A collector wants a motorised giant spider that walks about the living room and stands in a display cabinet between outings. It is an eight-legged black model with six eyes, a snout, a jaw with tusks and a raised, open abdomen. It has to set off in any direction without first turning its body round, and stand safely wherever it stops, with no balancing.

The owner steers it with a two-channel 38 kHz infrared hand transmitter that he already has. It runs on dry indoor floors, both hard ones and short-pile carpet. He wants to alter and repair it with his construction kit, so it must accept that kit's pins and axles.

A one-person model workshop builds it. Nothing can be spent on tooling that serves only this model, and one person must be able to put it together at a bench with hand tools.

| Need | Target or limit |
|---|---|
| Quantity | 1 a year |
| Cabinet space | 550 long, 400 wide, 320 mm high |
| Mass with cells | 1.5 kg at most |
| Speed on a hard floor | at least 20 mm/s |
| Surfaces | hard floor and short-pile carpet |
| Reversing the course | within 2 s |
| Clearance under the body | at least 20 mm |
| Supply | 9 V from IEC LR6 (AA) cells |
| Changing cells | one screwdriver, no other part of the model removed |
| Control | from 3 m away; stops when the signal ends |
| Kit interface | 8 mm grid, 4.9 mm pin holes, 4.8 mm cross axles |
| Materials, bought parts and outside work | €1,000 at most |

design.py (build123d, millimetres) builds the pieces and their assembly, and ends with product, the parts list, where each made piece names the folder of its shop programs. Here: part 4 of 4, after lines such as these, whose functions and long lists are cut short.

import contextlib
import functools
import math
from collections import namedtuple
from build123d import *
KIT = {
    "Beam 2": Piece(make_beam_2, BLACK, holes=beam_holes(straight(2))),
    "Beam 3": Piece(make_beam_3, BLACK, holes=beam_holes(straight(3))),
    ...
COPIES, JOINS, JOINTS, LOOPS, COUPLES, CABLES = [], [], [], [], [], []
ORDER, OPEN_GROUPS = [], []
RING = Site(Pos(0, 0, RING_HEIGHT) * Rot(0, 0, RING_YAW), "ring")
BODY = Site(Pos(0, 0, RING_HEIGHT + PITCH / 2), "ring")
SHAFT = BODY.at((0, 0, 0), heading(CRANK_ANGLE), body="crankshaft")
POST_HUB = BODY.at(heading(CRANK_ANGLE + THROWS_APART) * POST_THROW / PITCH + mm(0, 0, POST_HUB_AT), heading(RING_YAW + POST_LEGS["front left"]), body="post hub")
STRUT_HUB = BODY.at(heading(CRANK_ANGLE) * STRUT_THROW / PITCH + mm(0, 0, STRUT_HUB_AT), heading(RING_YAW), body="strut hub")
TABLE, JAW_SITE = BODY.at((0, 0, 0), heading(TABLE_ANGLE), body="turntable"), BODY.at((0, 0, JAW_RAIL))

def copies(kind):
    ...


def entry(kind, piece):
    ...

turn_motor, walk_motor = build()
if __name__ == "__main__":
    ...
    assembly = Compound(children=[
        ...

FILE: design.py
        *copies("Knuckle stud"),  # Knuckle stud
        *copies("Trunnion"),  # Trunnion
        *copies("Cross pin"),  # Cross pin
        *copies("Thrust washer"),  # Thrust washer
        *copies("E-clip"),  # E-clip
        *copies("Wobble dowel"),  # Wobble dowel
        *copies("Idler dowel"),  # Idler dowel
        *copies("Inner race"),  # Inner race
        *copies("Outer race"),  # Outer race
        *copies("Gear 8"),  # Gear 8
        *copies("Gear 16"),  # Gear 16
        *copies("Long idler"),  # Long idler
        *copies("Crank wheel"),  # Crank wheel
        *copies("Wobble ring"),  # Wobble ring
        *copies("Chassis"),  # Chassis
        *copies("Turntable rotor"),  # Turntable rotor
        *copies("Turntable retainer"),  # Turntable retainer
        *copies("Gear case"),  # Gear case
        *copies("Flat panel 5x11"),  # Flat panel 5x11
        *copies("Flat panel 3x11"),  # Flat panel 3x11
        *copies("Curved panel 7x3"),  # Curved panel 7x3
        *copies("Curved panel 11x3"),  # Curved panel 11x3
        *copies("Snout right"),  # Snout right
        *copies("Snout left"),  # Snout left
        *copies("Jaw right"),  # Jaw right
        *copies("Jaw left"),  # Jaw left
        *copies("Tusk right"),  # Tusk right
        *copies("Tusk left"),  # Tusk left
        *copies("Wing right"),  # Wing right
        *copies("Wing left"),  # Wing left
        *copies("Shoulder right"),  # Shoulder right
        *copies("Shoulder left"),  # Shoulder left
        *copies("Tail cap"),  # Tail cap
        *copies("Visor"),  # Visor
        *copies("Roof bearer"),  # Roof bearer
        *copies("Nose root"),  # Nose root
        *copies("Wall right"),  # Wall right
        *copies("Wall left"),  # Wall left
        *copies("Fang"),  # Fang
        *copies("Brow"),  # Brow
        *copies("Eye hub"),  # Eye hub
        *copies("Eye disc"),  # Eye disc
        *copies("Eye tyre"),  # Eye tyre
        *copies("Small eye"),  # Small eye
        *copies("Small tyre"),  # Small tyre
        *copies("Motor"),  # Motor
        *copies("Motor output"),  # Motor output
        *copies("Battery box"),  # Battery box
        *copies("Battery cover"),  # Battery cover
        *copies("Cover screw"),  # Cover screw
        *copies("Screw keeper"),  # Screw keeper
        *copies("Insert"),  # Insert
        *copies("Cell bridge"),  # Cell bridge
        *copies("Cell terminal"),  # Cell terminal
        *copies("Plus terminal"),  # Plus terminal
        *copies("Cell"),  # Cell
        *copies("Switch"),  # Switch
        *copies("Fuse"),  # Fuse
        *copies("Receiver tray"),  # Receiver tray
        *copies("Receiver lid"),  # Receiver lid
        *copies("Receiver board"),  # Receiver board
        *copies("Supply socket"),  # Supply socket
        *copies("Motor socket"),  # Motor socket
        *copies("Screw"),  # Screw
    ])
    product = {
        "name": "Aragog walking spider",
        "yearly": 1,
        "pieces": {kind: entry(kind, piece) for kind, piece in KIT.items()},
        "bodies": {body: [c.name for c in COPIES if c.body == body] for body in ["ring", *(j["moves"] for j in JOINTS)]},
        "joins": JOINS,
        "joints": JOINTS,
        "loops": LOOPS,
        "couples": COUPLES,
        # Each motor gives 0.145 N m at 146 rpm and 0.55 A; up to a quarter is lost in the gears. Walking takes 0.27 N m on a hard floor and 0.54 on carpet;
        # the wobble ring twists the turntable with 0.27 at most. The motors would stall at 1.5 and 2.4 N m at the joints, so the board limits them to 0.8 and 0.75.
        "drives": [{"joint": "walk.turn", "by": walk_motor, "rated": 0.55, "peak": 0.8, "speed": 175},
                   {"joint": "turn", "by": turn_motor, "rated": 0.6, "peak": 0.75, "speed": 140}],
        # Rails: 9 V, 1.4 A at most from six AA cells, through the box's 1.6 A resettable fuse, the switch and the board's fuse and reverse diode;
        # 3.3 V, 10 mA from the board's regulator for the processor and the infrared detector.
        # Walking motor: bridge A, 0.89 A, lower right socket. Turning motor: bridge B, 0.5 A, lower left socket. Each has a two-core lead under 200 long.
        # The switch cuts both drives, and the processor brakes them when the signal ends.
        # The first four cables are the rubber bands.
        "cables": CABLES,
        "order": ORDER,
        "show": [{"move": {"walk.turn": 360, "turn": 30}, "seconds": 2.1, "steady": True}, {"move": {"walk.turn": 720, "turn": 210}, "seconds": 2.1, "steady": True}],
        "spec": {"grams": 1200, "volts": 9,
                 "loads": [{"joint": "walk.turn", "newton_metres": 0.6}, {"joint": "turn", "newton_metres": 0.6}]},
    }
